We treat weed and algae on ponds and canals, and today our crews spray from rowing boats, in the drift of the chemical.
We want an uncrewed, self-navigating electric boat that sprays for them, and we will build it ourselves.

1. Volume: 40 boats a year.
2. It carries 16 US gallons of liquid (60 litres, 61 kg) and can draw water from the pond to spray or to fill up.
3. It sprays to both sides through separately switched outlets, at least 6 l/min in all. Shut outlets hold 4.1 bar.
4. It works four hours on a charge and makes at least 1.2 m/s with a full tank.
5. It works in 0.5 m of weedy fresh water, full or empty, and turns on the spot.
6. The structure withstands 245 N of thrust from each propulsion unit.
7. Ready for transport it fits within 2.2 m long, 1.4 m wide and 1.15 m high. It weighs at most 125 kg empty, so that four people can carry it, and stands on flat ground on its hull alone.
8. Fully loaded, it stays afloat with any one air space holed.
9. Protection is IP54. It lives in sun, spray and herbicide.
10. The supply is 12.8 V. Our chargers give 14.6 V and 25 A, and end in keyed push-on plugs for 8 mm pins.
11. It sees obstacles ahead. A radio stop cuts the drive whatever the navigation computer does.
12. A damaged hull part or motor is changed on the bank with hand tools.

Our shop saws, welds, mills, turns, prints and cuts and folds sheet. Outside suppliers cast, forge, extrude, stamp, mould plastics and rubber by all the usual methods, make circuit boards and apply coatings.

**Design reasoning**

**What the load does to a small boat**

The boat weighs 109 kg empty and 170 kg full, so more than a third of the full mass comes and goes during one job. That change decides the hull, the depth of the propellers and the control of thrust.

**Two pontoons in four air spaces**

One slim hull 0.43 m wide and 1.9 m long has a metacentric radius of 1.9 × 0.43³ / 12 / 0.17 = 0.07 m. The liquid sits far higher above the water than that, so the hull would roll over. A barge at the full 1.4 m width is stable, but it is one air space unless it is divided, and one very large moulding.

I choose two pontoons of 432 mm diameter, 825.5 mm apart, each split into a nose and a main section. A main section encloses at least π × 0.216² × 0.909 = 0.133 m³, and a nose about 0.055 m³. With one main section flooded, about 243 litres remain against 170 kg. The boat floats by volume. But the holed side then has only its 55-litre nose to carry half the mass, 85 kg, so the boat lists heavily and may roll over.

At 80 of each section a year, rotational moulding in HDPE suits these closed shapes. It needs generous radii and an even wall, here 4.5 mm. Blow moulding needs heavier tools than this volume justifies, and aluminium pontoons need long watertight welds.

**Bolting plastic to a rail**

Each section straddles a side rail with two flanges and hangs on two M10 bolts. Tubes moulded through the flanges keep the bolts out of the air space. Plastic creeps under a tight bolt, so a 100 mm aluminium sleeve runs through both flanges and the rail and takes the clamping force. At 15 kN its chamfered end, under the washer, sees 15,000 / 86 = 174 MPa, which 6061-T6 carries, as it yields at 240 MPa.

HDPE grows about 0.15 mm per metre and kelvin. Over the main section's 583 mm between bolts, 40 K gives 3.5 mm. The far bolts therefore pass through rail slots with 7 mm of travel each way.

**A frame of sawn profile**

A welded frame needs a fixture and fixes every bracket for good. I use slotted 6063 profile on a 38.1 mm grid, anodised: 38 × 76 mm for rails and cross beams, 25 × 25 mm for the braces and 38 × 38 mm for the rest. Plates are laser-cut 5052, powder-coated. Tank and battery rest on two bearers hung below the cross beams, which brings the tank's floor 174 mm below the rail tops.

**Who sits where, and the trim it costs**

The control box goes to the bow, with its compass about 1.6 m ahead of the motors' magnets. The battery stands next to it, because the drive rail can draw 142 A and those leads should be short. The tank takes the space aft.

This costs trim: an estimated 1 degree by the stern when empty and nearly 10 when full. With the tank ahead of the battery the boat would sit flatter, but the heavy leads would run past it. I accept the trim and limit thrust to half from 15 litres upward.

**Propulsion that also steers**

An airscrew would stay clear of weed. But 220 N from a 1 m airscrew takes at least 220^1.5 / √(2 × 1.2 × 0.785) = 2.4 kW. A 265 mm screw in water takes 0.31 kW by the same formula. One screw with a rudder steers only while it also drives the boat along, and the rudder collects weed.

So there are two pods, 566 mm apart, run ahead or astern independently. Each direct-drive motor gives 3.6 N m at 50 A and 4.4 N m at 60 A, enough for about 220 N. The 4 mm drive pin sees 4.4 / 0.0095 = 460 N at each end, or 37 MPa. A 6000 bearing at each end takes thrust in one direction. A bent stainless blade on each hub sweeps the gap behind the pod and cuts weed.

**Keeping the propellers wet in half a metre**

Empty, each pontoon displaces about 55 litres and sinks until the water stands some 160 mm above the keel. Full, the trim raises the water at the propellers by an estimated 190 mm. Fixed with their axes 151 mm above the keel, the propellers would break the surface when empty. Fixed 203 mm lower, the skegs would reach 194 mm below the keel and need 350 + 194 = 544 mm when full, which is over the limit.

The motor beam therefore slides 203 mm on two uprights. Its draught stays near 0.35 m, full or empty. The tank's level sets the height.

**What the lift must push**

The hard case is the lowest position, where only 106 mm of each pad still overlaps its upright. At 245 N a pod, and with the pods' weight hanging behind the uprights, the pads press with about 4,000 N in total. Clean acetal at a friction of 0.2 gives 800 N, plus 235 N of weight. The bought actuator gives 2,000 N, and its self-locking screw holds the height. With grit and a friction of 0.6 the need is about 2,640 N, over the 2,400 N peak, so the autopilot stops the motors while the lift rises. Then only the pods' weight presses on the pads, with about 500 N, and the need falls to 0.6 × 500 + 235 = 535 N.

Each pod hangs on a 28.6 × 3.2 mm tube. At the clamp's lower edge the stress is 245 × 228 / 1,452 = 38 MPa, low against the same yield of 6061-T6.

**Pods and clamps**

The pod nose joins bearing, socket and skeg in one shape, so it is sand-cast in A356 and machined at the seats. Die casting would need a steel die for 80 pieces. The rear cap and the steel shell are turned. Each clamp has a base that stays on the beam, with a dowel that restores the tube's height and heading after a change.

**One pump, six valves**

A bought diaphragm pump feeds three 2 mm nozzles, two to port and one to starboard, with about 7 l/min in all. Two valves select tank or pond, three serve the nozzles and one fills the tank through the hose that also empties it. A valve that lifts its 14 mm seat directly against 4.1 bar needs 63 N. Pilot-operated valves open a 1.5 mm hole first, against 0.7 N and a 3 N spring, and their plungers have 8 N. Slots of 0.3 mm screen both intakes.

**Current, heat and the stop**

The 100 Ah battery holds 1,280 Wh. The stop receiver has its own radio link, and its contacts lie in series with the main contactor's coil. A metal block leads the motor controllers' heat into the deck. The motor cables run in clips along a bearer, up under the starboard brace and across beneath the top bar, then hang in loops that follow the lift.

**Assembly and service**

Nuts go into the profiles first, then frame and gantry are joined. The motor beam slides up the uprights from below, and the floats are offered up and bolted. Deck with control box, spray system, battery, tank and hoses follow, and the pods and cable plugs come last. On the bank a float section comes off with two bolts, and a motor with two pinch screws and a plug.

**Check against the brief**

The model that follows still lacks the foam that I call for below, and the stands come with the boat as a kit. No boat goes out to a crew without both.

- Volume: the processes suit 40 a year; not costed.
- Load: met, 16 US gallons, with pond suction and filling.
- Spray: about 7 l/min, to be tested. Valves are rated 7 bar, and hoses, elbows, tails, tee and screw plugs 10 bar, because a burst would throw herbicide at whoever stands near. That the shut outlets hold 4.1 bar is to be tested too.
- Four hours: to be tested; it takes a mean draw of 25 A or less. A pod at full thrust takes 567 W at its shaft, so half thrust draws at least 2 × 567 × 0.5^1.5 / 12.8 = 31 A, and spraying adds 14 A. At that pace the time is missed. I must still work out the speed that 25 A allows and ask the buyer whether it will do, or the battery must grow. Full drive empties the battery in about 42 minutes.
- 1.2 m/s full: to be tested, also for its draw. I estimate 1.4 m/s at half thrust, the limit with a full tank.
- 0.5 m of water and turning on the spot: to be tested; estimated draught 0.35 m. At full trim the propellers reach lower than the skegs.
- 245 N: the tube carries it at 38 MPa; carriages, pads and uprights are to be tested. Raising at full thrust with dirty pads would exceed the actuator's peak force, so the motors stop first.
- Size: met, 1,970 × 1,258 × 1,007 mm with the lift up, within 2,200 × 1,400 × 1,150 mm.
- Mass: to be weighed with the foam in. I reckon 109 kg without it and about 117 kg with it, which leaves only 8 kg to the limit.
- Standing on its hull: met with the lift up, but the skegs clear the ground by only 9 mm, and 1% of scatter in the hull's 448 mm takes 4.5 mm of that. An empty tank sets the lift low, so the autopilot still needs an order that raises it for landing. Carry the boat level and never tip it by the bow handles.
- One space holed: not met yet. The volume is enough, but with a main section flooded the boat may roll over. Both main sections must be filled with closed-cell foam, which at 30 kg/m³ adds 2 × 0.133 × 30 = 8 kg. A holed one then keeps its 133 litres, and its side has 133 + 55 = 188 litres to carry 89 kg. With a nose holed instead, 133 litres carry them. Still to be worked out is how to pour the foam through a 28 mm hole so that it leaves no voids, and so that its heat and swelling don't bend the 4.5 mm wall. It also weighs on the stern like 8 litres more in the tank: the draught grows to an estimated 0.38 m, and thrust must then be held to half from 7 litres upward. The holed boat is then to be tested fully loaded.
- IP54: to be tested on the whole boat, as is the resistance of hoses, seals and fittings to sun and herbicide. The XT90 motor plugs are unsealed and must give way to a sealed type, and pump and actuator must be ordered to IP54.
- Supply and charging: the 12.8 V supply and the keyed 8 mm pins are met. The 30 A charging fuse would run for hours at 25 / 30 = 83%, over the usual 80%, so it must become a 35 A one.
- Obstacles and stop: camera and lidar are fitted, and the stop is independent of the navigation computer. Detection is to be tested.
- Repair on the bank: met, but to change a hull part the frame must be propped up, because the float drops out downward. A loose prop could let the frame fall on someone's hands, so each boat comes with four bought axle stands, each rated for more than the boat's whole weight. They are pinned at about 550 mm, because a float 521 mm high must pass under the rails. Two stand on boards under each cross beam, 160 mm to each side of the middle, and a strap ties each saddle to the beam. With a main section and its foam off, the centre of mass moves 11 × 0.413 / 106 = 0.043 m and stays well between them. Raise the stern first, so that the skegs keep clear of the ground.

Moored, the battery voltage limits each pod to an estimated 165 to 195 N. The lift-position and tank-level leads have like plugs, so the first test must show that each reading follows its own sensor. One of them needs a different plug before release, because a repair can swap them too.

design.py (build123d, millimetres) builds the pieces and their assembly, and ends with product, the parts list, where each made piece names the folder of its shop programs. Part 1 of 5:

FILE: design.py
"""Uncrewed electric spraying catamaran. The bow points to -x, port is -y, and x = 0 is the seam between the float sections."""

import functools
import math

from build123d import *


ADD, CUT, COMMON = Mode.ADD, Mode.SUBTRACT, Mode.INTERSECT
SIDES = (-1, 1)  # port, starboard
CLEAR = {3: 3.4, 4: 4.5, 5: 5.5, 6: 6.6, 8: 9, 10: 11}  # clearance holes
PITCH = {3: 0.5, 4: 0.7, 5: 0.8, 6: 1, 8: 1.25, 10: 1.5}
SHEET, GUSSET, PLATE, BEND_R = 3.04, 4.76, 6.35, 4
FOLD = BEND_R + SHEET  # outside radius of a bend

# T-slot profiles: 15 series (1.5 inch grid) and 10 series (1 inch). Slot: half opening, lip, half width, flank foot, floor
GRID, SLOT, CORE, CORNER_HOLE, CORNER_AT = 38.1, (4.05, 2.8, 10, 12, 6.5), 6.8, 4.6, 14.6
BRACE_SIDE, BRACE_SLOT, BRACE_CORE = 25.4, (3.25, 2.2, 7, 8.5, 4.6), 5.2
VOID = ((16.25, 6.2), (11.2, 6.2), (4, 13), (-4, 13), (-11.2, 6.2), (-16.25, 6.2))  # upper half of a beam's middle hollow
LIP, END_TAP, KEY_HOLE = SLOT[1], 20, 7

# Frame
TOP, WIDTH, RAIL_LENGTH = 524, 863.6, 1371.6
RAIL_Y, BEAM_Z = WIDTH / 2 - GRID / 2, TOP - GRID
SLOT_ZS = (TOP - GRID / 2, TOP - 1.5 * GRID)
RAIL_X = -457.2
BOW_X, STERN_X = RAIL_X - GRID / 2, RAIL_X + RAIL_LENGTH + GRID / 2
UPRIGHT_X, UPRIGHT_LENGTH = STERN_X + 2 * GRID, 524
CORNER_SIZE = (3 * GRID, 254)
FOOT_Z = TOP - CORNER_SIZE[1]
BAR_Z = FOOT_Z + UPRIGHT_LENGTH + GRID / 2
CORNER_ROWS = (GRID / 2, *(1.5 * GRID + 35.5 * k for k in range(6)))  # below the rail top
GUSSET_HOLES = ((-2 * GRID, 0), (-GRID, 0), (0, 0), (0, GRID), (0, 2 * GRID))
BRACE_RUN, BRACE_SCREW, BRACE_SEAT, BRACE_BORE = 211, 27, 11, 11.113  # leg of the 45 degree brace; screw from its toe; seat over its foot

# Cradle under tank and battery
BEARER_Y, BEARER_TOP, BEARER_LENGTH = 100, 350, RAIL_LENGTH - 2 * PLATE
BEARER_Z = BEARER_TOP - GRID / 2
HANGER_WIDTH, HANGER_SCREW_YS, HANGER_WINDOW = 250, (-100, 100), (150, 70)
STAY_WIDTH, STAY_SCREWS, STAY_HEEL, STAY_TOE, STAY_GAP = 56, 28, 15, 20, 2.5  # tank bracket: width, span of its screws, overhang at its ends, its web's gap to the bearer
MOUNT_HOLE, MOUNT_D, MOUNT_HEIGHT, MOUNT_SLEEVE = 20, 26, 8, 12  # a rubber mount in each bracket gives way to the tank's scatter across, and to its growth in the sun
MOUNT_FLANGE = (MOUNT_HEIGHT - SHEET) / 2

# Floats: 17 inch pontoons
FLOAT_R, FLOAT_Z, FLOAT_WALL, FLOAT_EDGE, FLOAT_LENGTH, SEAM = 216, 230, 4.5, 11, 910, 0.5
KEEL = (20, 44)  # half width at the floor and at the hull
CHANNEL, CHANNEL_Z = GRID / 2 + 0.25, TOP - 2 * GRID
FLANGE_TOP, FLANGE_Y, FLANGE_SLOPE, FLANGE_BLEND = TOP - 3, 42, 54, 200
BOLT_Z, POCKET_Y, POCKET_R, POCKET_FOOT = TOP - 32, 50, 18, 4
SLEEVE_D, SLEEVE_WALL, SLEEVE_LEAD, SLEEVE_HOLE, RAIL_HOLE = 15.875, 2.7, 0.3, 16.6, 16.272  # 5/8 inch tube, its chamfer, and its holes in the float and, drilled 41/64, in the rail
FLOAT_WASHER = (11.1, 25.4, 2)
NOSE_BOLTS, MAIN_BOLTS = (-266, -56), (165, 748)
NEAR_BOLTS, FAR_BOLTS, FLOAT_GROWTH = (NOSE_BOLTS[1], MAIN_BOLTS[0]), (NOSE_BOLTS[0], MAIN_BOLTS[1]), 7  # far from the seam the rail is slotted, for the moulding's scatter and its growth in the sun
NOSE_GROOVES, MAIN_GROOVES = (-161,), (225, 690)
GROOVE_R, GROOVE_DEPTH, GROOVE_TOP, GROOVE_END = 8, 2.5, TOP - 58, 32  # its lower end in degrees under the widest line
RECESS_X, RECESS_Z, RECESS_HALF, RAMP_SLOPE, RAMP_X = 456, CHANNEL_Z + 4, 100, 58, -345
TIP, TIP_R, CONE_TILT, CONE_ANGLE = (-559, 359), 58, 8.5, 31.3
ROCKER_X, ROCKER_Z, ROCKER_R, DEADRISE, STEM_R = 215, 1330, 1400, 39.5, 50
FORE_DECK_X, FORE_DECK_FALL = -375, 0.08
WELD_HOLE, WELD_FLANGE, WELD_PIPE, WELD_THREAD = 28, (42, 3), (20.955, 1.814), 12  # flanged spin-weld bosses with a G 1/2 thread
NOSE_VENT = (-420, 52)
MAIN_PLUG = (Vector(RECESS_X, -63, RECESS_Z), Vector(0, 0, 1))  # place and outward direction
NOSE_PLUG = (Vector(*NOSE_VENT, RECESS_Z + 1 + (NOSE_VENT[0] - FORE_DECK_X) * FORE_DECK_FALL), Vector(-FORE_DECK_FALL, 0, 1).normalized())

# Tank, 16 US gallons. Heights count from its floor, lengths from its middle
TANK_X, TANK_WALL, TANK_HEIGHT, TANK_HALF, CROWN_R, SHOULDER_R = 472, 4.5, 261, 203, 330, 85
HOOD_TIP, HOOD_SLOPE, HOOD_EDGE, HOOD_FLOOR, NOTCH_R = 449, 40, 24, 85, 14  # the overhanging ends that serve as grips
LOBE_LENGTH, LOBE_HEIGHT, LOBE_HALF, LOBE_R, LOBE_EDGE = 424, 172, 198, 66, 48
BAND_X, BAND_WIDTH, BAND_DEPTH = 246, 40, 7
PAD_X, PAD_HALF, PAD_Z = -92, 74, 228
NECK_X, NECK_D, NECK_TOP, NECK_BORE = 130, 166, 276, 130
LID_RING, LID_PITCH, LID_SKIRT = 24, 4, 22  # the ring under the lid
BREATHER, BREATHER_BOSS = 6, 12  # it passes the pump's whole flow of air, so that the level sender feels the liquid alone
BAFFLE_FOOT, BAFFLE_FLOOR, BAFFLE_HOLE = 8, 2, 4  # a cup under the breather keeps splashes in, and drains through its side holes
RISER_AT, GROMMET_HOLE = (-100, 70), 32
PAD_INSERTS = [(x, y) for x in (-129, -46) for y in (-105, -35)]
SIDE_INSERT_XS, SIDE_INSERT_ANGLE, FOOT_INSERT_XS, FOOT_INSERT_Y = (-41, 208), 25, (-180, 180), 54
INSERTS, INSERT_END = {5: (8, 10, 11), 8: (12, 14, 17)}, 3  # moulded in: neck, flats of the hexagon behind it, length; radius of the closed end
PANEL_HALF, PANEL_Y = 130, 200  # the flat for a label on each side
DRAIN_X, SENDER_X, DRAIN_HUB, SENDER = 345, 0, 10, (24, 46, 38, 20)  # in the floor; amidships the trim does not change the depth that the level sender feels
SENDER_LEAD = 6  # three cores and a capillary, which ends open inside the vented control box
PICKUP_X, STRAINER = 325, (34, 60)  # the weighted strainer lies on the floor aft, where the liquid gathers

# Lift
STROKE, LEAD, PIN_SPAN, PIN_DROP = 203, 3, 347, 23
PAD_GAP, PAD_PLAY, PAD_WIDTH, TONGUE, PAD_SCREWS = 7.9, 0.15, 26, (7, 4), (-20, 55)  # its screws above the middle of the motor beam
PAD_SHIM = 0.91  # picked from sheet of 0.3 to 1.52 to leave that play, whatever the extrusions measure
LEAD_IN, TONGUE_NOSE, COUNTERSINK = 1, (4, 10, 3), 11.2  # the tongue's nose: its tip and root under the pad's top, and its width; the head of ISO 10642 M5
CARRIAGE_WALL, CARRIAGE_LENGTH, CARRIAGE_LIP, WING, WING_SCREWS = 9.5, 206, 17, 112, (58, 96)
CARRIAGE_IN = GRID / 2 + PAD_GAP
CARRIAGE_OUT = CARRIAGE_IN + CARRIAGE_WALL
PAD_ENDS = (-GRID, CARRIAGE_LENGTH - GRID)  # the pads line the whole carriage
MOTOR_BEAM_X, MOTOR_BEAM_Z = UPRIGHT_X + CARRIAGE_OUT + GRID / 2, TOP - 113
CLEVIS_WIDTH, CLEVIS_WALL, CLEVIS_LENGTH, UPPER_LEG, LOWER_LEG, UPPER_SCREW = 31.75, 3.175, 72, 34.925, 47.625, 25
SHIM = 0.5  # on each side of the actuator's eyes, picked to fill the clevis
UPPER_PIN_Z = BAR_Z - GRID / 2 - PIN_DROP
LOWER_PIN_Z = UPPER_PIN_Z - PIN_SPAN
CLAMP_SIZE, CLAMP_GAP, CLAMP_SCREW_Y, CLAMP_BORE = (31.75, 69.85, 63.5), 2.5, 24, (14.287, 6)
BASE_BORE, PINCH_TAP = 11.5, 20  # depth of the base's counterbores and threads
CLAMP_PIN, CLAMP_PIN_HOLE, TUBE_RECESS = (6, 16), 5.97, (6.1, 2)  # a dowel in the base sets the tube's height and heading

# Motor pods. Lengths count aft from the tube's axis
MOTOR_Y, POD_Z, POD_R = 283, 151, 46
TUBE_X = MOTOR_BEAM_X + GRID / 2 + CLAMP_SIZE[0] + CLAMP_GAP / 2
TUBE_D, TUBE_WALL, TUBE_LENGTH, LEAD_HOLE = 28.575, 3.175, 801, (16, 709)
LEAD_D, LEAD_PITCH = 6, 6.4  # the two 10 mm2 leads in each tube
NOSE_TIP, NOSE_LENGTH, NOSE_WALL, SEAM_X = -153, 150, 6, 24
SOCKET_D, SOCKET_TOP, SOCKET_DEPTH, SOCKET_BORE, LEAD_WAY = 38, 86, 38, 28.75, 20
SOCKET_FLOOR, SOCKET_GROOVE = SOCKET_TOP - SOCKET_DEPTH, (31.7, 2.65, 5)  # the tube stands on the floor; root, width and height over it of the groove for O-ring 28 x 2
HEADING_PIN, HEADING_HOLE, HEADING_RECESS, HEADING_ZS = (4, 8), 3.97, 4.1, (18, 30)  # above the O-ring the tube is bonded, and two dowels from aft set and lock the pod's heading
TUBE_FOOT = POD_Z + SOCKET_FLOOR
SKEG = ((-104, -25), (-72, -85, 200), (-28, -132, 90), (4, -143, 30), (21, -140, 3), (-8, -56, 20), (-6, -25))
FIN, SKEG_HALF, ROOT_R = ((-70, 36), (-10, 82), (-10, 36)), 4, 2.5
BORE_R, SPIGOT_D, SPIGOT, SHELL_END, RING_GROOVE = 39, 85, 10, 159, (81.8, 2.65, 4)  # inside of the pod; groove for O-ring 81 x 2
CLOCK_PIN, CLOCK_R, CLOCK_HOLE, NOTCH, MAGNET_STOP = (3, 10), 40.5, (2.97, 9), (3.175, 3), 0.5  # a dowel in the nose and a notch in the shell time the magnets to the brushes
BULKHEAD, BOSS_D, BRUSH_FACE, CORE_NECK = (-47, -35), 46, -32, 20
TIE_R, TIE_BOSS, TIE_TOP, TIE_TAP = 33, 14, 13, 16
BEARING, JOURNALS, BEARING_SEATS = (10, 26, 8), (9.985, 10.005), (25.99, 26.015)  # 6000. Front: pressed in the nose, sliding on the shaft. Rear: pressed on the shaft, sliding in the cap
END_SHIM, END_FLOAT = (19, 25.9, 0.5), 0.25  # astern, the rear bearing's outer ring bears on the cap through a shim that is picked to leave this float
TRACK_D, SEAL = 9.525, (19.05, 5)  # lip seals 3/8 x 3/4 inch; the bearing passes their track without touching it
CAP_END, CAP_BOSS = 180, (32, 190)
CAP_FLOOR = SHELL_END + SPIGOT + 0.2
REAR_BEARING_X = CAP_FLOOR - END_SHIM[2] - END_FLOAT
SHAFT_D, SHAFT_STEP, SHAFT_END, PIN_X, PIN, PIN_HOLE = 12.7, 213, 229, 196, (4, 26), 3.97
STACK, ARMATURE_R, MAGNET_ARC, COMMUTATOR_R, COMMUTATOR = (38, 128), 28.5, 130, 12, (-26, 4)
COMMUTATOR_CONE, WINDING, MAGNET_X = (7, 5), 26, STACK[0] - 2  # the cone parts the brushes
BRUSH_PLATE, BRUSH_SCREW_Y, BOX_SCREW = (72, 50, 6.35, 26), 18.5, (9.5, 25)  # diameter, width, thickness, hole
BOX_FLOOR, BRUSH_WEAR = 2, 4
HUB, HUB_R, HUB_SEAT, PROP_PITCH = (182, 236), 44, 214, 102
BLADE = ((30, 46, 9, 0, 205), (60, 62, 7, 0, 205), (85, 72, 5.5, 5, 207), (108, 64, 4, 15, 210), (121, 42, 3, 26, 214), (126, 14, 2, 35, 217))  # radius, chord, thickness, sweep, x
CUTTER, CUTTER_X, CUTTER_R, CUTTER_BEVEL = (56, 30, 1.9), PIN_X - PIN[0] / 2, 48, 25  # weed blade: its legs, and the back of its web
CUTTER_WEB, CUTTER_NECK, CUTTER_BEND, CUTTER_SCREW = 22, 10, 3, 22  # width of the web, where the legs widen, inner radius, half span of its screws
PROP_ANGLES, PLUG_AT = (101, 174), (6, 843)

# Bow deck, sensors and control box. Places in the box count from the middle of its underside
DECK_END, DECK_SCREW_XS, DECK_LIP, DECK_WINDOW = -213, (BOW_X, -356, -234), (680, 25), (38, 368)
HANDLE_Y, HANDLE_SPAN = 333, 94
SENSOR_Y, BRACKET_SIZE, BRACKET_SCREW_Y, BRACKET_SCREW_Z, SENSOR_X, SENSOR_SCREW = 35, (50, 130, 42), 40, 26, 30, 12
BOX_X, BOX_Z, BOX_SIZE, BOX_WALL = -366, TOP + SHEET + 8, (320, 390, 151), 4
BOX_FOOT = (BOX_X - BOW_X, 225)
RIM, GASKET, GASKET_FREE, LID_HEIGHT, LATCH_Y = (340, 410, 13), 2, 3, 30, 95
SWITCH_AT, SWITCH_PLATE, SWITCH_SCREWS, SWITCH_HOLE = (-67, 89), (122, 96, 12), (85, 51), 58
SWITCH_FLANGE, SWITCH_SEAL, SWITCH_SEAL_FREE, KNOB_HOLE = (100, 66), 1.2, 1.5, 49
STUD_XS, STUD_Z, STUD_HOLES, STUD_SHROUD, STUD_WELL = (30, 95), 114, ((-15, 6), (15, 6), (0, -16)), 20, 15
WHIP_Y, WHIP_Z, GNSS_X = 140, 122, -118
GNSS_LOOP_Y, GNSS_LOOP_Z = 170, 150  # its lead lies in a loop under the lid, so that the lid lifts clear while it is plugged in
GLAND_X, GLAND_PITCH = 121, 33
GLANDS = {"port valves": "B-coded socket", "plus": "Gland M20", "minus": "Gland M20", "camera": "A-coded socket", "port motor": "Twin gland M20", "lidar": "A-coded socket",
          "starboard motor": "Twin gland M20", "pump": "T-coded socket", "lift": "L-coded socket", "level": "Split gland M20", "starboard valves": "B-coded socket"}  # in the floor
GLAND_D = {name: 16 if piece.endswith("socket") else 20 for name, piece in GLANDS.items()}
GLAND_Y = {name: (k - (len(GLANDS) - 1) / 2) * GLAND_PITCH for k, name in enumerate(GLANDS)}
GLAND_THREAD, GLAND_BORE, CORE_PITCH, SOCKET_LENGTH = 10, 13.5, 7, 14
PLUGS = {8: (6, 10, 30), 12: (8, 16, 42)}  # round plugs M8 x 1 and M12 x 1 of IEC 61076-2: thread length, diameter, length
VENT_AT = (-40, 100)  # on the starboard wall; it keeps the box, and through it the level sender's reference, at the outside pressure
JUNCTION_Y, JUNCTION_DROP, JUNCTION_SIZE, JUNCTION_PITCH = 265, 17, (20, 18), 18  # a distributor for each side's valve leads, ahead of the deck's lip
TRAY_XS, TRAY_HALF, TRAY_Z, TRAY_THICK, TRAY_SCREWS = (-142, 96), 172, 14, 4.76, [(x, y) for x in (-132, 86) for y in (-162, 162)]  # electronics
UNITS = {"Contactor": ([(52, -132)], 33), "Shunt": ([(50, -96)], 36), "Bus bar": ([(40, -71)], 45), "Motor controller": ([(40, -32), (40, 22)], 46),  # the drive current stays aft, away from the compass
         "Charge diode": ([(-60, -116)], 28), "Fuse block": ([(-60, -76)], 40), "Radio": ([(-92, -28)], 36), "Autopilot": ([(-88, 22)], 42),
         "Converter": ([(-104, 78)], 28), "Stop receiver": ([(-102, 124)], 32)}  # places, and half the span of the two screws
SINK_AT, SINK_D, SINK_SCREW, SINK_HOLE = (40, -5), 76.2, 25, 82  # a block under the motor controllers leads their heat through the floor into the deck
SINK_HEIGHT = BOX_Z + TRAY_Z - TOP - SHEET
BOARD_AT, BOARD_SIZE, BOARD_HOLES, BOARD_LIFT, BOARD_WINDOW = (16, 104), (150, 100, 2), (140, 90), 10, (120, 80)
SOCKETS = {"supply": (-60, -27), "pump": (-34, -38), "lift": (-6, -38), "port valves": (24, -38), "starboard valves": (45, -38), "contactor": (-63, 8),
           "logic": (-52, 42), "autopilot": (-13, 42), "position": (22, 42), "level": (37, 42)}  # the first pin from the left of each socket on the driver board

# Battery: 12.8 V 100 Ah in a group 27 box
BATTERY_X, BATTERY_SIZE, POST_AT = -62, (175, 330, 215), (30, 115)
POST_TAP, FUSE_BAR, FUSE_REACH = 16, 3, 44
CASE_Z, CASE_FOOT, CASE_MOUTH, CASE_HEIGHT, CASE_WALL = BEARER_TOP + SHEET, (190, 352), (204, 372), 225, 3
SKIRT, CASE_TOP, STRAP = ((-122, 110), 208, (188, 226)), ((-84, 104), 188, 267), (38, 1.5)  # along x, half length, heights
BATTERY_TRAY, TRAY_FLANGES, TRAY_EAR, BATTERY_SCREW = (198.5, 361, 28), (176, 150), (126, 21), 112

# Spray system
SHELF = GUSSET
SHELF_Z = TOP + SHELF
VALVE_Y, VALVE_PITCH, VALVE_SCREW, PORT_Z, PORT_FACE, SPACER, LIFT = 400, 80, 22, 15, 35, 22, 4
PORT_VALVES, STARBOARD_VALVES = [-52 + k * VALVE_PITCH for k in range(2)], [-175 + k * VALVE_PITCH for k in range(4)]
VALVE_PLATES = {-1: ((-172, 158), (-160, 144)), 1: ((-210, 158), (-135, 144))}  # ends, screws
VALVE_PLATE_WIDTH, VALVE_FLANGE, COIL_TURN = 82, 9, 36
COIL_HUB, COIL_LEAD = (40, 64, 8), 4  # reach and height of the lead's hub, and the depth of its thread
ORIFICE = 2  # about 3.6 bar with one nozzle open, 7 l/min with three
PIPE, PIPE_CORE, PIPE_DEPTH = (16.66, 1.337), 15.081, 9  # G 3/8, drilled 19/32
MANIFOLD, MANIFOLD_ENDS, GALLERY, BANJO_HOLE, SEAL_WASHER = (31.75, 25.4), (-54, 66), (14, 104), 17, 1.5
MANIFOLD_OFF = PORT_FACE + SEAL_WASHER + MANIFOLD[0] / 2
HOSE, BARB, BARB_D, BARB_BORE = (12.7, 18), (7, 30), 13.1, 10.5  # 1/2 inch hose; where a tail's hose begins and ends
FOOT_STRAINER, SCREEN_SLOT, SCREEN_PITCH, SCREEN_WALL, SCREEN_END = (40, 70), 0.3, 2, 1.5, 8  # both intakes are screened as fine as 50 mesh ahead of their valves
NIPPLE = 80  # brings the tank hose's tail out from between its two valves
PUMP_X, PUMP_Y, PUMP_Z, PUMP_PORT, PUMP_FEET = 438, 350, 56, (140, 52), [(x, y) for x in (-42, 42) for y in (22, 102)]
PUMP_PLATE, PUMP_PLATE_SCREW = (176, 124), 72
RISER = ((57, 27), (33, 78), (25, 18))  # foot, body, spigot: diameter and height
RISER_BORE, RISER_PORT, RISER_SOCKET = 12.7, (12, 18), 6  # depth of its thread and tap drill; height of the dip tube's seat
RISER_FLATS = (42, 11)  # the octagon on its foot: across flats, and its lower edge
RISER_BARB, GROMMET_BORE = (26.6, 13.5), 23.6  # the barb catches under the grommet
ELBOW, TEE_ARM, FILTER = (18, 8), 8, (72, 38)  # height and arm; filter's length and bowl
POST_HEIGHT, LOOM_DROP, T_NUT_DEPTH = 10, 30, 7.5


def rod(d, start, end, mode=ADD, d_end=None):
    """A cylinder or cone from one point to another, in the part that is being built."""
    way = Vector(end) - Vector(start)
    plane = Plane(start, z_dir=way)
    add(Solid.make_cone(d / 2, d_end / 2, way.length, plane) if d_end else Solid.make_cylinder(d / 2, way.length, plane), mode=mode)


def block(xs, ys, zs, r=0, along=Axis.Z, mode=ADD):
    """A box between limits, its edges along one axis rounded, in the part that is being built."""
    box = Solid.make_box(*(abs(b - a) for a, b in (xs, ys, zs)), Plane((min(xs), min(ys), min(zs))))
    add(box.fillet(r, box.edges().filter_by(along)) if r else box, mode=mode)


def pm(size):
    return (-size / 2, size / 2)


def polar(r, degrees):
    return (r * math.cos(math.radians(degrees)), r * math.sin(math.radians(degrees)))


def outline(points, plane=Plane.XY):
    """A flat face through corners (u, v) or (u, v, radius)."""
    with BuildSketch() as sketch:
        with BuildLine():
            Polyline(*[p[:2] for p in points], close=True)
        make_face()
        for p in points:
            if len(p) > 2 and p[2]:
                fillet(sketch.vertices().sort_by_distance((p[0], p[1], 0))[0], p[2])
    face = sketch.face()
    return plane * (face if face.normal_at().Z > 0 else -face)


def both_sides(half):
    """The corners of an outline that is symmetric about u = 0, from those of its right half."""
    return [*half, *[(-p[0], *p[1:]) for p in reversed(half) if p[0]]]


def inset(face, by):
    return Face(face.outer_wire().offset_2d(-by)) if by else face


def lathe(profile, axis=Axis.Z, mode=ADD):
    """Revolves corners (radius, place along the axis) in the part that is being built."""
    plane = Plane(axis.position, x_dir=(1, 0, 0) if abs(axis.direction.X) < 0.5 else (0, 1, 0), z_dir=axis.direction)
    revolve(outline(profile, Plane(plane.origin, x_dir=plane.x_dir, z_dir=-plane.y_dir)), axis, mode=mode)


def hexagon(flats, z0, z1, mode=ADD):
    add(Solid.extrude(outline([polar(flats / math.sqrt(3), 60 * k) for k in range(6)], Plane.XY.offset(z0)), (0, 0, z1 - z0)), mode=mode)


def oblong(xs, ys, r, z=0):
    return outline([(xs[0], ys[0], r), (xs[1], ys[0], r), (xs[1], ys[1], r), (xs[0], ys[1], r)], Plane.XY.offset(z))


def drill_plate(points, d, z0, z1):
    add([Solid.make_cylinder(d / 2, z1 - z0, Plane((*p, z0))) for p in points], mode=CUT)


def corners(size):
    return [(x, y) for x in pm(size[0]) for y in pm(size[1])]


def bends(points, r, ends=0.5):
    """Place and direction at both ends of each straight of a run that is bent round its corners."""
    points = [Vector(p) for p in points]
    points = [points[0], *[b for a, b, c in zip(points, points[1:], points[2:]) if (b - a).get_angle(c - b) > 0.5], points[-1]]
    ways = [(b - a).normalized() for a, b in zip(points, points[1:])]
    room = [(b - a).length - ends if k in (0, len(ways) - 1) else 0.49 * (b - a).length for k, (a, b) in enumerate(zip(points, points[1:]))]
    run = [(points[0], ways[0])]
    for k, corner in enumerate(points[1:-1]):
        cut = min(r * math.tan(math.radians(ways[k].get_angle(ways[k + 1])) / 2), room[k], room[k + 1])
        run += [(corner - ways[k] * cut, ways[k]), (corner + ways[k + 1] * cut, ways[k + 1])]
    return [*run, (points[-1], ways[-1])]


# ---------------------------------------------------------------- floats
# Each hollow moulding is its outer body less the same body set in by the wall.


def flange_blend():
    """Where the flange's slope begins to curve, the middle of that curve, and where it meets the hull."""
    normal = Vector(*polar(1, 90 - FLANGE_SLOPE))
    down, top = Vector(*polar(1, -FLANGE_SLOPE)), Vector(FLANGE_Y, FLANGE_TOP)
    from_axis = top + normal * FLANGE_BLEND - Vector(0, FLOAT_Z)
    along = -from_axis.dot(down) - math.sqrt(from_axis.dot(down) ** 2 - from_axis.length ** 2 + (FLOAT_R + FLANGE_BLEND) ** 2)
    start = top + down * along
    centre = start + normal * FLANGE_BLEND
    end = centre + (Vector(0, FLOAT_Z) - centre).normalized() * FLANGE_BLEND
    return start, centre + ((start + end) / 2 - centre).normalized() * FLANGE_BLEND, end


@functools.cache
def float_section():
    start, middle, end = flange_blend()
    keel_top = (KEEL[1], FLOAT_Z - math.sqrt(FLOAT_R ** 2 - KEEL[1] ** 2))
    with BuildSketch() as section:
        with BuildLine():
            Polyline((0, CHANNEL_Z), (CHANNEL, CHANNEL_Z), (CHANNEL, FLANGE_TOP), (FLANGE_Y, FLANGE_TOP), start)
            ThreePointArc(start, middle, end)
            ThreePointArc(end, (FLOAT_R, FLOAT_Z), keel_top)
            Polyline(keel_top, (KEEL[0], 0), (0, 0))
            mirror(about=Plane.YZ)
        make_face()
        fillet([v for v in section.vertices() if v.Y > FLANGE_TOP - 1], FLOAT_EDGE + 1)
        fillet([v for v in section.vertices() if v.Y < keel_top[1] + 1 and abs(v.X) > 1], 20)
        fillet([v for v in section.vertices() if abs(v.Y - CHANNEL_Z) < 0.1 and abs(abs(v.X) - CHANNEL) < 0.1], 2)
    return section.face()


def round_creases(body, r, where=lambda point: True):
    """Rounds the sharp edges of the moulding that is being built."""
    beside = {}
    for face in body.faces():
        for edge in face.edges():
            beside.setdefault(edge, []).append(face)
    fillet([e for e, f in beside.items() if len(f) == 2 and where(e @ 0.5) and f[0].normal_at(e @ 0.5).get_angle(f[1].normal_at(e @ 0.5)) > 2], r)


@functools.cache
def groove(wall):
    """What one stiffening groove takes from the starboard side of a float."""
    start, middle, end = flange_blend()
    out, axis = GROOVE_R - GROOVE_DEPTH, Vector(0, FLOAT_Z)
    normal, up = Vector(*polar(out, 90 - FLANGE_SLOPE)), Vector(*polar(-1, -FLANGE_SLOPE))
    top = start + up * ((GROOVE_TOP - start.Y) / up.Y) + normal
    with BuildPart() as tool:
        with BuildLine() as path:
            hull = ThreePointArc(axis + Vector(*polar(FLOAT_R + out, -GROOVE_END)), axis + Vector(FLOAT_R + out, 0), end + (end - axis).normalized() * out)
            TangentArc(hull @ 1, start + normal, tangent=hull % 1)
            Line(start + normal, top)
        way = path.wire()
        sweep(Face(Wire.make_circle(GROOVE_R + wall, Plane(way @ 0, x_dir=(0, 0, 1), z_dir=way % 0))), way)
        for at, sign in ((0, -1), (1, 1)):
            add(Solid.make_sphere(GROOVE_R + wall, Plane(way @ at, x_dir=(0, 0, 1), z_dir=(way % at) * sign), angle1=0))
    return Plane.YZ * tool.part.solid()


def bolt_tube(x, wall):
    """The room of a bolt's sleeve through the starboard flange. The wall closes round it, so that no bolt enters the air chamber"""
    flare, ends = wall / 4, (CHANNEL + wall, POCKET_Y - wall)
    steps = [(ends[0] - 1, flare + 1), (ends[0] + flare, 0), (ends[1] - flare, 0), (ends[1] + 2, flare + 2)] if wall else [(ends[0] - 1, 0), (ends[1] + 1, 0)]
    sections = [Wire.make_circle(SLEEVE_HOLE / 2 + wall + more, Plane.XZ.shift_origin((x, 0, BOLT_Z)).offset(-y)) for y, more in steps]
    return Solid.make_loft(sections, ruled=True)


def float_details(body, bolts, grooves, wall):
    """Cuts the bolt pockets, their tubes and the grooves into the float that is being built."""
    pockets = []
    for x in bolts:
        shape = outline(both_sides([(POCKET_R - 2, BOLT_Z - POCKET_R, POCKET_R - 2), (POCKET_R + 10, TOP + 20)]))
        tool = Solid.extrude(Plane.XZ.shift_origin((x, 0, 0)).offset(wall - POCKET_Y) * inset(shape, -wall), (0, 80, 0))
        tool = tool.fillet(POCKET_FOOT + wall, [e for e in tool.faces().sort_by(Axis.Y)[0].edges() if e.center().Z < TOP + 15])
        pockets += [tool, tool.mirror(Plane.XZ)]
    add(pockets, mode=CUT)
    round_creases(body, FLOAT_EDGE - 3 - wall, lambda p: min(abs(p.X - x) for x in bolts) < 3 * POCKET_R)
    add([Pos(x, 0, 0) * tool for x in grooves for tool in (groove(wall), groove(wall).mirror(Plane.XZ))], mode=CUT)
    tubes = [bolt_tube(x, wall) for x in bolts]
    add([*tubes, *[tube.mirror(Plane.XZ) for tube in tubes]], mode=CUT)


@functools.cache
def main_float_body(wall=0):
    run = (TOP + 20 - CHANNEL_Z) / math.tan(math.radians(RAMP_SLOPE))
    with BuildPart() as body:
        extrude(Plane.YZ.offset(SEAM + wall) * inset(float_section(), wall), FLOAT_LENGTH - SEAM - 2 * wall, dir=(1, 0, 0))
        fillet(body.faces().filter_by(Axis.X).edges(), FLOAT_EDGE - wall)
        recess = outline(both_sides([(RECESS_HALF, RECESS_Z, 40), (RECESS_HALF + run, TOP + 20)]))
        extrude(Plane.XZ.shift_origin((RECESS_X, 0, 0)) * inset(recess, -wall), FLOAT_R, both=True, mode=CUT)
        round_creases(body, FLOAT_EDGE - wall)
        float_details(body, MAIN_BOLTS, MAIN_GROOVES, wall)
    return body.part


@functools.cache
def nose_float_body(wall=0):
    """The float's section, drawn to a point by a tilted cone with a round tip, over a V bottom with rocker."""
    tip_r, lean = TIP_R - wall, math.radians(CONE_ANGLE)
    touch = (-tip_r * math.sin(lean), tip_r * math.cos(lean))
    with BuildPart() as cone:
        with BuildSketch():
            with BuildLine():
                RadiusArc((-tip_r, 0), touch, tip_r)
                Polyline(touch, (800, touch[1] + (800 - touch[0]) * math.tan(lean)), (800, 0), (-tip_r, 0))
            make_face()
        revolve(axis=Axis.X)
    reach, keel_r = 1.5 * FLOAT_R, ROCKER_R - wall / math.cos(math.radians(DEADRISE))
    with BuildPart() as bottom:
        edge_r = keel_r - reach * math.tan(math.radians(DEADRISE))
        lathe([(0, -reach), (edge_r, -reach), (keel_r, 0, STEM_R - wall), (edge_r, reach), (0, reach)], Axis.Y)
    run = (TOP + 20 - RECESS_Z) / math.tan(math.radians(RAMP_SLOPE))
    deck = outline([(RAMP_X, RECESS_Z, 40), (RAMP_X + run, TOP + 20), (-700, TOP + 20), (-700, RECESS_Z)])
    drop = outline([(FORE_DECK_X, RECESS_Z + 1), (FORE_DECK_X - 300, RECESS_Z + 1 - 300 * FORE_DECK_FALL), (FORE_DECK_X - 300, TOP + 30), (FORE_DECK_X, TOP + 30)])
    with BuildPart() as body:
        extrude(Plane.YZ.offset(-SEAM - wall) * inset(float_section(), wall), 650, dir=(-1, 0, 0))
        fillet(body.faces().sort_by(Axis.X)[-1].edges(), FLOAT_EDGE - wall)
        extrude(Plane.XZ * inset(deck, -wall), FLOAT_R, both=True, mode=CUT)
        round_creases(body, FLOAT_EDGE - wall, lambda p: p.X > -640)
        float_details(body, NOSE_BOLTS, NOSE_GROOVES, wall)
        extrude(Plane.XZ * inset(drop, -wall), FLOAT_R, both=True, mode=CUT)
        add(Pos(TIP[0], 0, TIP[1]) * Rot(0, CONE_TILT, 0) * Rot(90, 0, 0) * cone.part, mode=COMMON)
        add(Pos(ROCKER_X, 0, ROCKER_Z) * bottom.part, mode=COMMON)
    return body.part


def weld_holes(places):
    """Drills the moulding that is being built for its spin-weld bosses."""
    add([Solid.make_cylinder(WELD_HOLE / 2, 10, Plane(mouth + out, z_dir=-out)) for mouth, out in places], mode=CUT, clean=False)


def make_main_float():
    with BuildPart() as part:
        add(main_float_body())
        add(main_float_body(FLOAT_WALL), mode=CUT, clean=False)
        weld_holes([MAIN_PLUG])
    return part.part


def make_nose_float():
    with BuildPart() as part:
        add(nose_float_body())
        add(nose_float_body(FLOAT_WALL), mode=CUT, clean=False)
        weld_holes([NOSE_PLUG])
    return part.part


def make_flange_sleeve():
    """Runs through both flanges and the rail, and takes the bolt's whole pull, so that neither is crushed"""
    r, length = SLEEVE_D / 2, 2 * POCKET_Y
    with BuildPart() as part:
        lathe([(r - SLEEVE_WALL, 0), (r - SLEEVE_LEAD, 0), (r, SLEEVE_LEAD), (r, length - SLEEVE_LEAD), (r - SLEEVE_LEAD, length), (r - SLEEVE_WALL, length)])
    return part.part


def make_weld_boss(inside, hub):
    """Its flange is spun onto the wall at z = 0; it reaches so far inside, and its hub so far outside."""
    bore, hole, (flange, thick) = WELD_PIPE[0] / 2, WELD_HOLE / 2, WELD_FLANGE
    collar = [(hole + 2, thick), (hole + 2, hub)] if hub > thick else []
    with BuildPart() as part:
        lathe([(bore, -inside), (hole - 0.5, -inside), (hole, 1 - inside), (hole, 0), (flange / 2, 0), (flange / 2 - 1, thick), *collar, (bore, hub)])
    return part.part


def make_screw_plug(vent):
    """A float's plug breathes through a membrane that holds water back"""
    r = WELD_PIPE[0] / 2
    with BuildPart() as part:
        lathe([(0, -WELD_THREAD), (r - 1, -WELD_THREAD), (r, 1 - WELD_THREAD), (r, 0), (14, 0), (14, 3, 1.5), (0, 3)])
        hexagon(10, -3, 3, CUT)
        if vent:
            rod(5, (0, 0, -WELD_THREAD), (0, 0, -3.2), CUT)
    return part.part


# ---------------------------------------------------------------- tank


def crowned(half, bottom, top, crown, shoulder, foot):
    """A section with an arched top, round shoulders and a flat floor."""
    with BuildSketch() as section:
        with Locations((0, top - crown)):
            Circle(crown)
        with Locations((0, bottom)):
            Rectangle(2 * half, top - bottom + 10, align=(Align.CENTER, Align.MIN), mode=COMMON)
        fillet(section.vertices().group_by(Axis.Y)[-1], shoulder)
        fillet(section.vertices().group_by(Axis.Y)[0], foot)
    return section.face()


@functools.cache
def tank_body(wall=0):
    slope = math.radians(HOOD_SLOPE)
    with BuildPart() as hood:
        extrude(Plane.YZ * inset(crowned(TANK_HALF, HOOD_FLOOR, TANK_HEIGHT, CROWN_R, SHOULDER_R, 60), wall), HOOD_TIP + 20, both=True)
        for s in SIDES:
            normal = Vector(-s * math.sin(slope), 0, math.cos(slope))
            split(bisect_by=Plane(Vector(s * HOOD_TIP, 0, TANK_HEIGHT) + normal * wall, z_dir=normal))
        round_creases(hood, HOOD_EDGE - wall)
    with BuildPart() as body:
        extrude(Plane.YZ * inset(crowned(LOBE_HALF, 0, LOBE_HEIGHT, 2 * CROWN_R, LOBE_R, LOBE_R), wall), LOBE_LENGTH - wall, both=True)
        round_creases(body, LOBE_EDGE - wall)
        add(hood.part)
        round_creases(body, NOTCH_R + wall)
        pad = outline(both_sides([(PAD_HALF, PAD_Z, 20), (PAD_HALF + 40, PAD_Z + 60)]))
        extrude(Plane.XZ.shift_origin((PAD_X, 0, 0)) * inset(pad, -wall), 2 * TANK_HALF, both=True, mode=CUT)
        round_creases(body, 14 - wall)
        rod(NECK_D - 2 * wall, (NECK_X, 0, PAD_Z), (NECK_X, 0, NECK_TOP - wall))
        round_creases(body, 8 - wall, lambda p: p.Z > NECK_TOP - wall - 1)
        round_creases(body, 5 + wall)
        section = crowned(TANK_HALF, 0, TANK_HEIGHT, CROWN_R, SHOULDER_R, LOBE_R + 5)
        half = BAND_WIDTH / 2 + wall * math.tan(math.radians(15))
        steps = ((half + 12, -3), (half + 12 - (BAND_DEPTH + 3) * math.sqrt(3), BAND_DEPTH))
        waist = Solid.make_loft([(Plane.YZ.offset(s * x) * inset(section, wall + by)).outer_wire() for s, (x, by) in zip((-1, -1, 1, 1), (*steps, *steps[::-1]))], ruled=True)
        band = Solid.make_box(2 * steps[0][0] - 2, 4 * TANK_HALF, 2 * TANK_HEIGHT, Plane((1 - steps[0][0], -2 * TANK_HALF, -50))) - waist
        add([Pos(s * BAND_X, 0, 0) * band for s in SIDES], mode=CUT)
        panel = inset(outline(both_sides([(PANEL_HALF, PANEL_Y, 20), (PANEL_HALF + 40, PANEL_Y + 20)])), -wall)
        add([Solid.extrude(face, (0, 0, TANK_HEIGHT)) for face in (panel, panel.mirror(Plane.XZ))], mode=CUT)
        add([at(mouth, out) * insert_body(d, wall, 1) for d, mouth, out in tank_inserts()], mode=CUT)
    return body.part


def insert_body(d, wall=0, proud=0):
    """An insert, or the tank's wall round it, which locks its neck and hexagon against pulling and turning."""
    neck, flats, length = INSERTS[d]
    corner, end = flats / math.sqrt(3) - 0.2 + wall, -length - wall
    with BuildPart() as part:
        lathe([(0, proud), (neck / 2 + wall, proud), (neck / 2 + wall, -TANK_WALL), (corner, -TANK_WALL - 2), (corner, end, INSERT_END + wall), (0, end)])
        hexagon(flats + 2 * wall, end, proud, COMMON)
        if wall:
            lathe([(0, proud), (corner + 1.1 * wall, 0), (flats / 2 + wall - 1, -1.6 * wall), (0, -1.6 * wall)])
    return part.part


def tank_inserts():
    """Thread, mouth and outward direction of each blind insert. It is screwed to the mould's wall, and the tank closes behind it."""
    centre = Vector(0, SHOULDER_R - TANK_HALF, TANK_HEIGHT - CROWN_R + math.sqrt((CROWN_R - SHOULDER_R) ** 2 - (TANK_HALF - SHOULDER_R) ** 2))
    out = Vector(0, *polar(1, 180 - SIDE_INSERT_ANGLE))
    return [*[(5, Vector(x, y, PAD_Z), Vector(0, 0, 1)) for x, y in PAD_INSERTS],
            *[(5, centre + out * SHOULDER_R + Vector(x, 0, 0), out) for x in SIDE_INSERT_XS],
            *[(8, Vector(x, s * FOOT_INSERT_Y, 0), Vector(0, 0, -1)) for x in FOOT_INSERT_XS for s in SIDES]]  # feet


TANK_PORTS = [(Vector(x, 0, 0), Vector(0, 0, -1)) for x in (DRAIN_X, SENDER_X)]


def make_tank():
    holes = [Solid.make_cylinder(d / 2, 10, Plane(top, z_dir=(0, 0, -1))) for d, top in ((GROMMET_HOLE, (*RISER_AT, PAD_Z)), (NECK_BORE, (NECK_X, 0, NECK_TOP)))]
    with BuildPart() as part:
        add(tank_body())
        add(tank_body(TANK_WALL), mode=CUT, clean=False)
        add(holes, mode=CUT, clean=False)
        weld_holes(TANK_PORTS)
    return part.part


# ---------------------------------------------------------------- frame


def slot_corners(face, slot, turn, shift=0):
    """One T-slot, walked anticlockwise round the profile, in the face that looks along the angle turn."""
    opening, lip, half, foot, floor = slot
    one = [(face, opening), (face - lip, opening), (face - lip, half), (foot, half), (floor, half - foot + floor)]
    walk = [Vector(a, -b) for a, b in one] + [Vector(a, b) for a, b in reversed(one)]
    return [(round(p.X, 3), round(p.Y + shift, 3)) for p in (q.rotate(Axis.Z, turn) for q in walk)]


def profile(kind):
    """Outline, round holes (u, v, d) and other hollows of a T-slot profile: "1010", "1515" or the upright "1530"."""
    side, slot, core = (BRACE_SIDE, BRACE_SLOT, BRACE_CORE) if kind == "1010" else (GRID, SLOT, CORE)
    h, up = side / 2, GRID / 2 if kind == "1530" else 0
    cells, r = sorted({-up, up}), side / 16
    walk = [*(p for v in cells for p in slot_corners(h, slot, 0, v)), (h, h + up, r), *slot_corners(h, slot, 90, up), (-h, h + up, r),
            *(p for v in cells[::-1] for p in slot_corners(h, slot, 180, v)), (-h, -h - up, r), *slot_corners(h, slot, 270, -up), (h, -h - up, r)]
    holes = [(0, v, core) for v in cells] + [(u, v, CORNER_HOLE) for u, v in corners((2 * CORNER_AT, 2 * (CORNER_AT + up))) if kind != "1010"]
    return walk, holes, [[*VOID, *[(u, -v) for u, v in reversed(VOID)]]] if up else []


@functools.cache
def profile_face(kind):
    walk, holes, hollows = profile(kind)
    with BuildSketch() as section:
        add(outline(walk))
        for u, v, d in holes:
            with Locations((u, v)):
                Circle(d / 2, mode=CUT)
        for hollow in hollows:
            add(outline(hollow), mode=CUT)
    return section.face()


def tapped(mouth, inward, d, depth):
    return {"at": tuple(mouth), "along": tuple(inward), "d": CORE if d == 8 else d - PITCH[d], "tap": d, "depth": depth}


def drilled(mouth, inward, d, depth):
    return {"at": tuple(mouth), "along": tuple(inward), "d": d, "depth": depth}


def cut_holes(holes):
    """Cuts drilled and tapped holes into the part that is being built; threads are plain, at their major diameter."""
    if holes:
        add([Solid.make_cylinder(h.get("tap", h["d"]) / 2, h["depth"], Plane(h["at"], z_dir=h["along"])) for h in holes], mode=CUT)
    for h in holes:
        if "countersink" in h:
            rod(h["countersink"], h["at"], Vector(h["at"]) + Vector(h["along"]) * ((h["countersink"] - h["d"]) / 2), CUT, h["d"])


def end_taps(axis, length, cells, depth, ends=SIDES):
    return [tapped(axis * (s * length / 2) + Vector(0, 0, z), axis * -s, 8, depth) for s in ends for z in cells]


X, Y, Z, CELLS = Vector(1, 0, 0), Vector(0, 1, 0), Vector(0, 0, 1), pm(GRID)
RAIL_MID = RAIL_X + RAIL_LENGTH / 2
KEY_HOLES = [drilled((GRID / 2, s * RAIL_Y, z), -X, KEY_HOLE, GRID) for s in SIDES for z in CELLS]  # for the key of the end fasteners
MEMBERS = {  # profile, axis, length, holes
    "Side rail": ("1530", "X", RAIL_LENGTH, end_taps(X, RAIL_LENGTH, CELLS, END_TAP) + [drilled((x - RAIL_MID, -GRID / 2, BOLT_Z - BEAM_Z), Y, RAIL_HOLE, GRID) for x in NEAR_BOLTS]),
    "Bow beam": ("1530", "Y", WIDTH, KEY_HOLES),
    "Stern beam": ("1530", "Y", WIDTH, KEY_HOLES + end_taps(Y, WIDTH, CELLS, 12)),
    "Motor beam": ("1530", "Y", WIDTH, []),
    "Top bar": ("1515", "Y", WIDTH, [drilled((0, s * RAIL_Y, GRID / 2), -Z, KEY_HOLE, GRID) for s in SIDES]),
    "Upright": ("1515", "Z", UPRIGHT_LENGTH, end_taps(Z, UPRIGHT_LENGTH, [0], END_TAP, [1])),
    "Drop post": ("1515", "Z", CORNER_SIZE[1] - 2 * GRID, []),
    "Bearer": ("1515", "X", BEARER_LENGTH, end_taps(X, BEARER_LENGTH, [0], END_TAP + 2)),
}


def member(name):
    kind, axis, length, holes = MEMBERS[name]
    with BuildPart() as part:
        extrude({"X": Plane.YZ, "Y": Plane.XZ, "Z": Plane.XY}[axis] * profile_face(kind), length / 2, both=True)
        cut_holes(holes)
    return part.part


def make_side_rail():
    with BuildPart() as part:
        add(member("Side rail"))
        with BuildSketch(Plane.XZ):
            with Locations(*[(x - RAIL_MID, BOLT_Z - BEAM_Z) for x in FAR_BOLTS]):
                SlotCenterToCenter(2 * FLOAT_GROWTH, RAIL_HOLE)
        extrude(amount=GRID, both=True, mode=CUT)
    return part.part


def make_bow_beam():
    return member("Bow beam")


def make_stern_beam():
    return member("Stern beam")


def make_motor_beam():
    return member("Motor beam")


def make_top_bar():
    return member("Top bar")


def make_upright():
    """The edges of its foot are chamfered, because the pads slide over them"""
    with BuildPart() as part:
        block(pm(GRID), pm(GRID), pm(UPRIGHT_LENGTH))
        chamfer(part.faces().sort_by(Axis.Z)[0].edges(), LEAD_IN)
        add(member("Upright"), mode=COMMON)
    return part.part

def make_drop_post():
    return member("Drop post")


def make_bearer():
    return member("Bearer")


BRACE_LENGTH = BRACE_RUN * math.sqrt(2) - BRACE_SIDE  # between the mitres, on its axis


def brace_screws():
    """Where each screw leaves its mitred end, and the way in; the brace lies along X with its long side up."""
    ends = [(Vector(s * (BRACE_LENGTH + BRACE_SIDE) / 2, 0, BRACE_SIDE / 2), Vector(-s, 0, -1).normalized(), Vector(-s, 0, 1).normalized()) for s in SIDES]
    return [(toe + along * BRACE_SCREW, inward) for toe, along, inward in ends]


def make_brace():
    with BuildPart() as part:
        extrude(Plane.YZ * profile_face("1010"), BRACE_LENGTH, both=True)
        for mouth, inward in brace_screws():
            split(bisect_by=Plane(mouth, z_dir=inward))
        for mouth, inward in brace_screws():
            rod(CLEAR[6], mouth, mouth + inward * BRACE_SEAT, CUT)
            rod(BRACE_BORE, mouth + inward * BRACE_SEAT, mouth + inward * 40, CUT)
    return part.part


def flat(walk, thickness, holes=(), windows=()):
    """A plate on z = 0: its outline, round holes (x, y, d) and windows."""
    with BuildPart() as part:
        with BuildSketch():
            add(outline(walk))
            for x, y, d in holes:
                with Locations((x, y)):
                    Circle(d / 2, mode=CUT)
            for window in windows:
                add(outline(window), mode=CUT)
        extrude(amount=thickness)
    return part.part


def box_corners(xs, ys, r):
    return [(xs[0], ys[0], r), (xs[1], ys[0], r), (xs[1], ys[1], r), (xs[0], ys[1], r)]


def make_corner_plate():
    return flat(box_corners(pm(CORNER_SIZE[0]), (-CORNER_SIZE[1], 0), 2), PLATE, [(s * GRID, -row, CLEAR[8]) for s in SIDES for row in CORNER_ROWS])


def make_gusset():
    h, reach = GRID / 2, 2.5 * GRID
    return flat([(h, -h, 2), (h, reach, 2), (-h, reach, 2), (-reach, h, 2), (-reach, -h, 2)], GUSSET, [(x, y, CLEAR[8]) for x, y in GUSSET_HOLES])


def make_hanger_plate():
    """Hangs the two bearers from a cross beam"""
    holes = [(y, z - TOP, CLEAR[8]) for y in HANGER_SCREW_YS for z in SLOT_ZS] + [(s * BEARER_Y, BEARER_Z - TOP, CLEAR[8]) for s in SIDES]
    window = box_corners(pm(HANGER_WINDOW[0]), (-2 * GRID - 10 - HANGER_WINDOW[1], -2 * GRID - 10), 15)
    return flat(box_corners(pm(HANGER_WIDTH), (BEARER_Z - GRID / 2 - TOP, 0), 8), PLATE, holes, [window])


def flange(edge, outward, width, height):
    """Bends a flange from the sheet that is being built: edge is the middle of its outer face on the sheet's underside; a negative height bends it down."""
    t, up, base = SHEET, math.copysign(1, height), 0 if height > 0 else SHEET
    walk = [(-FOLD - 1, base), (0, base, FOLD), (0, base + height), (-t, base + height), (-t, base + up * t, BEND_R), (-FOLD - 1, base + up * t)]
    extrude(outline(walk, Plane(edge, x_dir=outward, z_dir=Vector(outward).cross(Z))), width / 2, both=True)


def deck_flat(lip_end):
    """The deck's outline, with the lip reaching to lip_end."""
    half, root = DECK_LIP[0] / 2, DECK_END - FOLD - SHEET
    side = [(BOW_X - GRID / 2, -WIDTH / 2, 2), (DECK_END, -WIDTH / 2, 2), (DECK_END, -half - 4), (root, -half - 4, 1.5), (root, -half, 1.5), (lip_end, -half)]
    return side + [(p[0], -p[1], *p[2:]) for p in reversed(side)]


DECK_HOLES = [(x, s * RAIL_Y, CLEAR[8]) for x in DECK_SCREW_XS for s in SIDES] + [(BOX_X + x, y, CLEAR[8]) for x, y in corners((2 * BOX_FOOT[0], 2 * BOX_FOOT[1]))]
DECK_SINK_HOLES = [(BOX_X + SINK_AT[0], SINK_AT[1] + s * SINK_SCREW, CLEAR[5]) for s in SIDES]
DECK_OPENING = box_corners([BOX_X + GLAND_X + x for x in pm(DECK_WINDOW[0])], pm(DECK_WINDOW[1]), 12)


def junction_ways(side):
    """Along a valve distributor, from its middle: its trunk, which is inboard, and then its sockets."""
    count = len(PORT_VALVES if side < 0 else STARBOARD_VALVES)
    return [side * (k - count / 2) * JUNCTION_PITCH for k in range(count + 1)]


def junction_screws(side):
    return pm(len(junction_ways(side)) * JUNCTION_PITCH + 6)


LIP_HOLE_YS = [s * JUNCTION_Y + y for s in SIDES for y in junction_screws(s)]


def make_deck():
    with BuildPart() as part:
        add(flat(deck_flat(DECK_END - FOLD), SHEET, DECK_HOLES + DECK_SINK_HOLES, [DECK_OPENING]))
        flange((DECK_END, 0, 0), X, DECK_LIP[0], -DECK_LIP[1])  # stiffening lip
        cut_holes([drilled((DECK_END, y, SHEET - JUNCTION_DROP), -X, CLEAR[4], SHEET) for y in LIP_HOLE_YS])
    return part.part


def make_handle():
    with BuildPart() as part:
        outer = [(62, 0), (60, 30, 10), (48, 46, 10)]
        extrude(outline(both_sides(outer), Plane.XZ), 12, both=True)
        extrude(outline(both_sides([(35, -1), (35, 31, 9)]), Plane.XZ), 12, both=True, mode=CUT)
        fillet([e for e in part.faces().filter_by(Axis.Y).edges() if e.center().Z > 0.1], 3)
        drill_plate([(x, 0) for x in pm(HANDLE_SPAN)], CLEAR[8], 0, 50)
        drill_plate([(x, 0) for x in pm(HANDLE_SPAN)], 15, 10, 50)
    return part.part


BRACKET_HOLES = [(SENSOR_X, s * SENSOR_Y + y, CLEAR[3]) for s in SIDES for y in pm(2 * SENSOR_SCREW)]


def bracket_flat(leg_end):
    reach, width, _ = BRACKET_SIZE
    return [(leg_end, -width / 2), (reach, -width / 2, 6), (reach, width / 2, 6), (leg_end, width / 2)]


def make_sensor_bracket():
    """Shelf for camera and lidar; its upright leg's back is x = 0"""
    with BuildPart() as part:
        add(flat(bracket_flat(FOLD), SHEET, BRACKET_HOLES))
        flange((0, 0, 0), -X, *BRACKET_SIZE[1:])
        cut_holes([drilled((0, s * BRACKET_SCREW_Y, BRACKET_SCREW_Z), X, CLEAR[8], SHEET) for s in SIDES])
    return part.part


TRAY_HOLES = [(*p, CLEAR[8]) for p in corners((2 * BATTERY_SCREW, 2 * BEARER_Y))]


def battery_tray_flat(x_end, y_end):
    """Floor and four ears, with the flanges reaching to x_end and y_end."""
    (ear, half), root = TRAY_EAR, BATTERY_TRAY[0] / 2 - FOLD - SHEET
    x_half, y_half = (width / 2 for width in TRAY_FLANGES)
    quarter = [(x_end, y_half), (root, y_half, 1.5), (root, BEARER_Y - half, 1.5), (ear, BEARER_Y - half, 6), (ear, BEARER_Y + half, 6), (x_half, BEARER_Y + half, 4), (x_half, y_end)]
    upper = both_sides(quarter)
    return upper + [(p[0], -p[1], *p[2:]) for p in reversed(upper)]


def make_battery_tray():
    length, width, height = BATTERY_TRAY
    with BuildPart() as part:
        add(flat(battery_tray_flat(length / 2 - FOLD, width / 2 - FOLD), SHEET, TRAY_HOLES))
        for s in SIDES:
            flange((0, s * width / 2, 0), Y * s, TRAY_FLANGES[0], height)
            flange((s * length / 2, 0, 0), X * s, TRAY_FLANGES[1], height)
    return part.part


STAY_WEB, STAY_HEIGHT, STAY_MOUNT = GRID / 2 + STAY_GAP, SHEET + GRID - MOUNT_FLANGE, BEARER_Y - FOOT_INSERT_Y
STAY_HOLES = [(0, y, CLEAR[8]) for y in pm(STAY_SCREWS)]


def make_tank_bracket():
    """Slides along the slot under a bearer until it meets the tank's insert, and is then tightened; +X is inboard"""
    web, top, end = STAY_WEB, STAY_HEIGHT, STAY_MOUNT + STAY_TOE
    walk = [(-STAY_HEEL, 0), (web + SHEET, 0, FOLD), (web + SHEET, top - SHEET, BEND_R), (end, top - SHEET), (end, top), (web, top, FOLD), (web, SHEET, BEND_R), (-STAY_HEEL, SHEET)]
    with BuildPart() as part:
        extrude(outline(walk, Plane.XZ), STAY_WIDTH / 2, both=True)
        block((-STAY_HEEL, end), pm(STAY_WIDTH), (0, top), 4, mode=COMMON)
        cut_holes([drilled((x, y, 0), Z, d, top) for x, y, d in (*STAY_HOLES, (STAY_MOUNT, 0, MOUNT_HOLE))])
    return part.part


def make_rubber_mount():
    """A flanged bush, pressed into the bracket from below. The tank's weight lies on the bearers, and the flange holds it down"""
    bore, seat, r = MOUNT_SLEEVE / 2 - 0.1, MOUNT_HOLE / 2 + 0.2, MOUNT_D / 2
    with BuildPart() as part:
        lathe([(bore, 0), (r, 0), (r, MOUNT_FLANGE), (seat, MOUNT_FLANGE), (seat, MOUNT_HEIGHT - LEAD_IN), (seat - LEAD_IN, MOUNT_HEIGHT), (bore, MOUNT_HEIGHT)])
    return part.part


def valve_screws(side):
    return [(x + dx, side * VALVE_Y + dy) for x in (PORT_VALVES if side < 0 else STARBOARD_VALVES) for dx, dy in corners((2 * VALVE_SCREW,) * 2)]


def valve_plate(side):
    ends, screws = VALVE_PLATES[side]
    walk = box_corners(ends, [side * RAIL_Y + y for y in pm(VALVE_PLATE_WIDTH)], 6)
    return flat(walk, SHELF, [(x, side * RAIL_Y, CLEAR[8]) for x in screws] + [(x, y, 4) for x, y in valve_screws(side)])


def make_port_valve_plate():
    return valve_plate(-1)


def make_starboard_valve_plate():
    return valve_plate(1)


def make_pump_plate():
    holes = [(s * PUMP_PLATE_SCREW, RAIL_Y - PUMP_Y, CLEAR[8]) for s in SIDES] + [(x, y, CLEAR[5]) for x, y in PUMP_FEET]
    return flat(box_corners(pm(PUMP_PLATE[0]), (0, PUMP_PLATE[1]), 8), SHELF, holes)


# ---------------------------------------------------------------- lift


def carriage_section(side):
    """A channel round the upright, open outboard, with a wing for the motor beam; extruded from a die of its own."""
    i, o = CARRIAGE_IN, CARRIAGE_OUT
    walk = [(-o, -CARRIAGE_LIP, 2), (-i, -CARRIAGE_LIP, 2), (-i, i, 1), (i, i, 1), (i, -CARRIAGE_LIP, 2), (o, -CARRIAGE_LIP, 2), (o, WING, 2), (i, WING, 2), (i, o, 3), (-o, o, 3)]
    return [(u, -side * v, r) for u, v, r in walk]


def pad_ways(side):
    return (-X, X, Y * -side)


def carriage_holes(side):
    pads = [{**drilled(way * CARRIAGE_OUT + Z * z, -way, CLEAR[5], CARRIAGE_WALL), "countersink": COUNTERSINK} for way in pad_ways(side) for z in PAD_SCREWS]
    return pads + [drilled((CARRIAGE_OUT, -side * v, z), -X, CLEAR[8], CARRIAGE_WALL) for v in WING_SCREWS for z in CELLS]


def carriage(side):
    with BuildPart() as part:
        extrude(outline(carriage_section(side), Plane.XY.offset(-GRID)), CARRIAGE_LENGTH)
        cut_holes(carriage_holes(side))
    return part.part


def make_port_carriage():
    return carriage(-1)


def make_starboard_carriage():
    return carriage(1)


PAD_THICK = PAD_GAP - PAD_SHIM - PAD_PLAY
TONGUE_PLAN = [(x, s * half) for s in SIDES for x, half in ((PAD_ENDS[0], TONGUE[0] / 2), (PAD_ENDS[1] - TONGUE_NOSE[1], TONGUE[0] / 2), (PAD_ENDS[1] - TONGUE_NOSE[0], TONGUE_NOSE[2] / 2))[::-s]]
PAD_HOLES = [tapped((x, 0, 0), Z, 5, PAD_THICK + TONGUE[1]) for x in PAD_SCREWS]


def make_slide_pad():
    """Its face carries the load; its tongue only keeps it in the upright's slot. Its top end is +X"""
    with BuildPart() as part:
        block(PAD_ENDS, pm(PAD_WIDTH), (0, PAD_THICK))
        chamfer(part.edges().filter_by(Axis.Y).group_by(Axis.X)[-1].sort_by(Axis.Z)[-1], LEAD_IN)
        extrude(outline(TONGUE_PLAN, Plane.XY.offset(PAD_THICK)), TONGUE[1])
        cut_holes(PAD_HOLES)
    return part.part


def make_pad_shim():
    return flat(box_corners(PAD_ENDS, pm(PAD_WIDTH), 2), PAD_SHIM, [(x, 0, CLEAR[5]) for x in PAD_SCREWS])


CLEVISES = {"upper": (UPPER_LEG, UPPER_SCREW, (0, PIN_DROP)), "lower": (LOWER_LEG, GRID / 2, (LOWER_PIN_Z - MOTOR_BEAM_Z, CARRIAGE_OUT))}  # leg, screws, pin


def clevis_holes(which):
    leg, screw, (pin_x, pin_z) = CLEVISES[which]
    return [drilled((s * screw, 0, 0), Z, CLEAR[8], CLEVIS_WALL) for s in SIDES] + [drilled((pin_x, -CLEVIS_WIDTH / 2, pin_z), Y, 6.2, CLEVIS_WIDTH)]
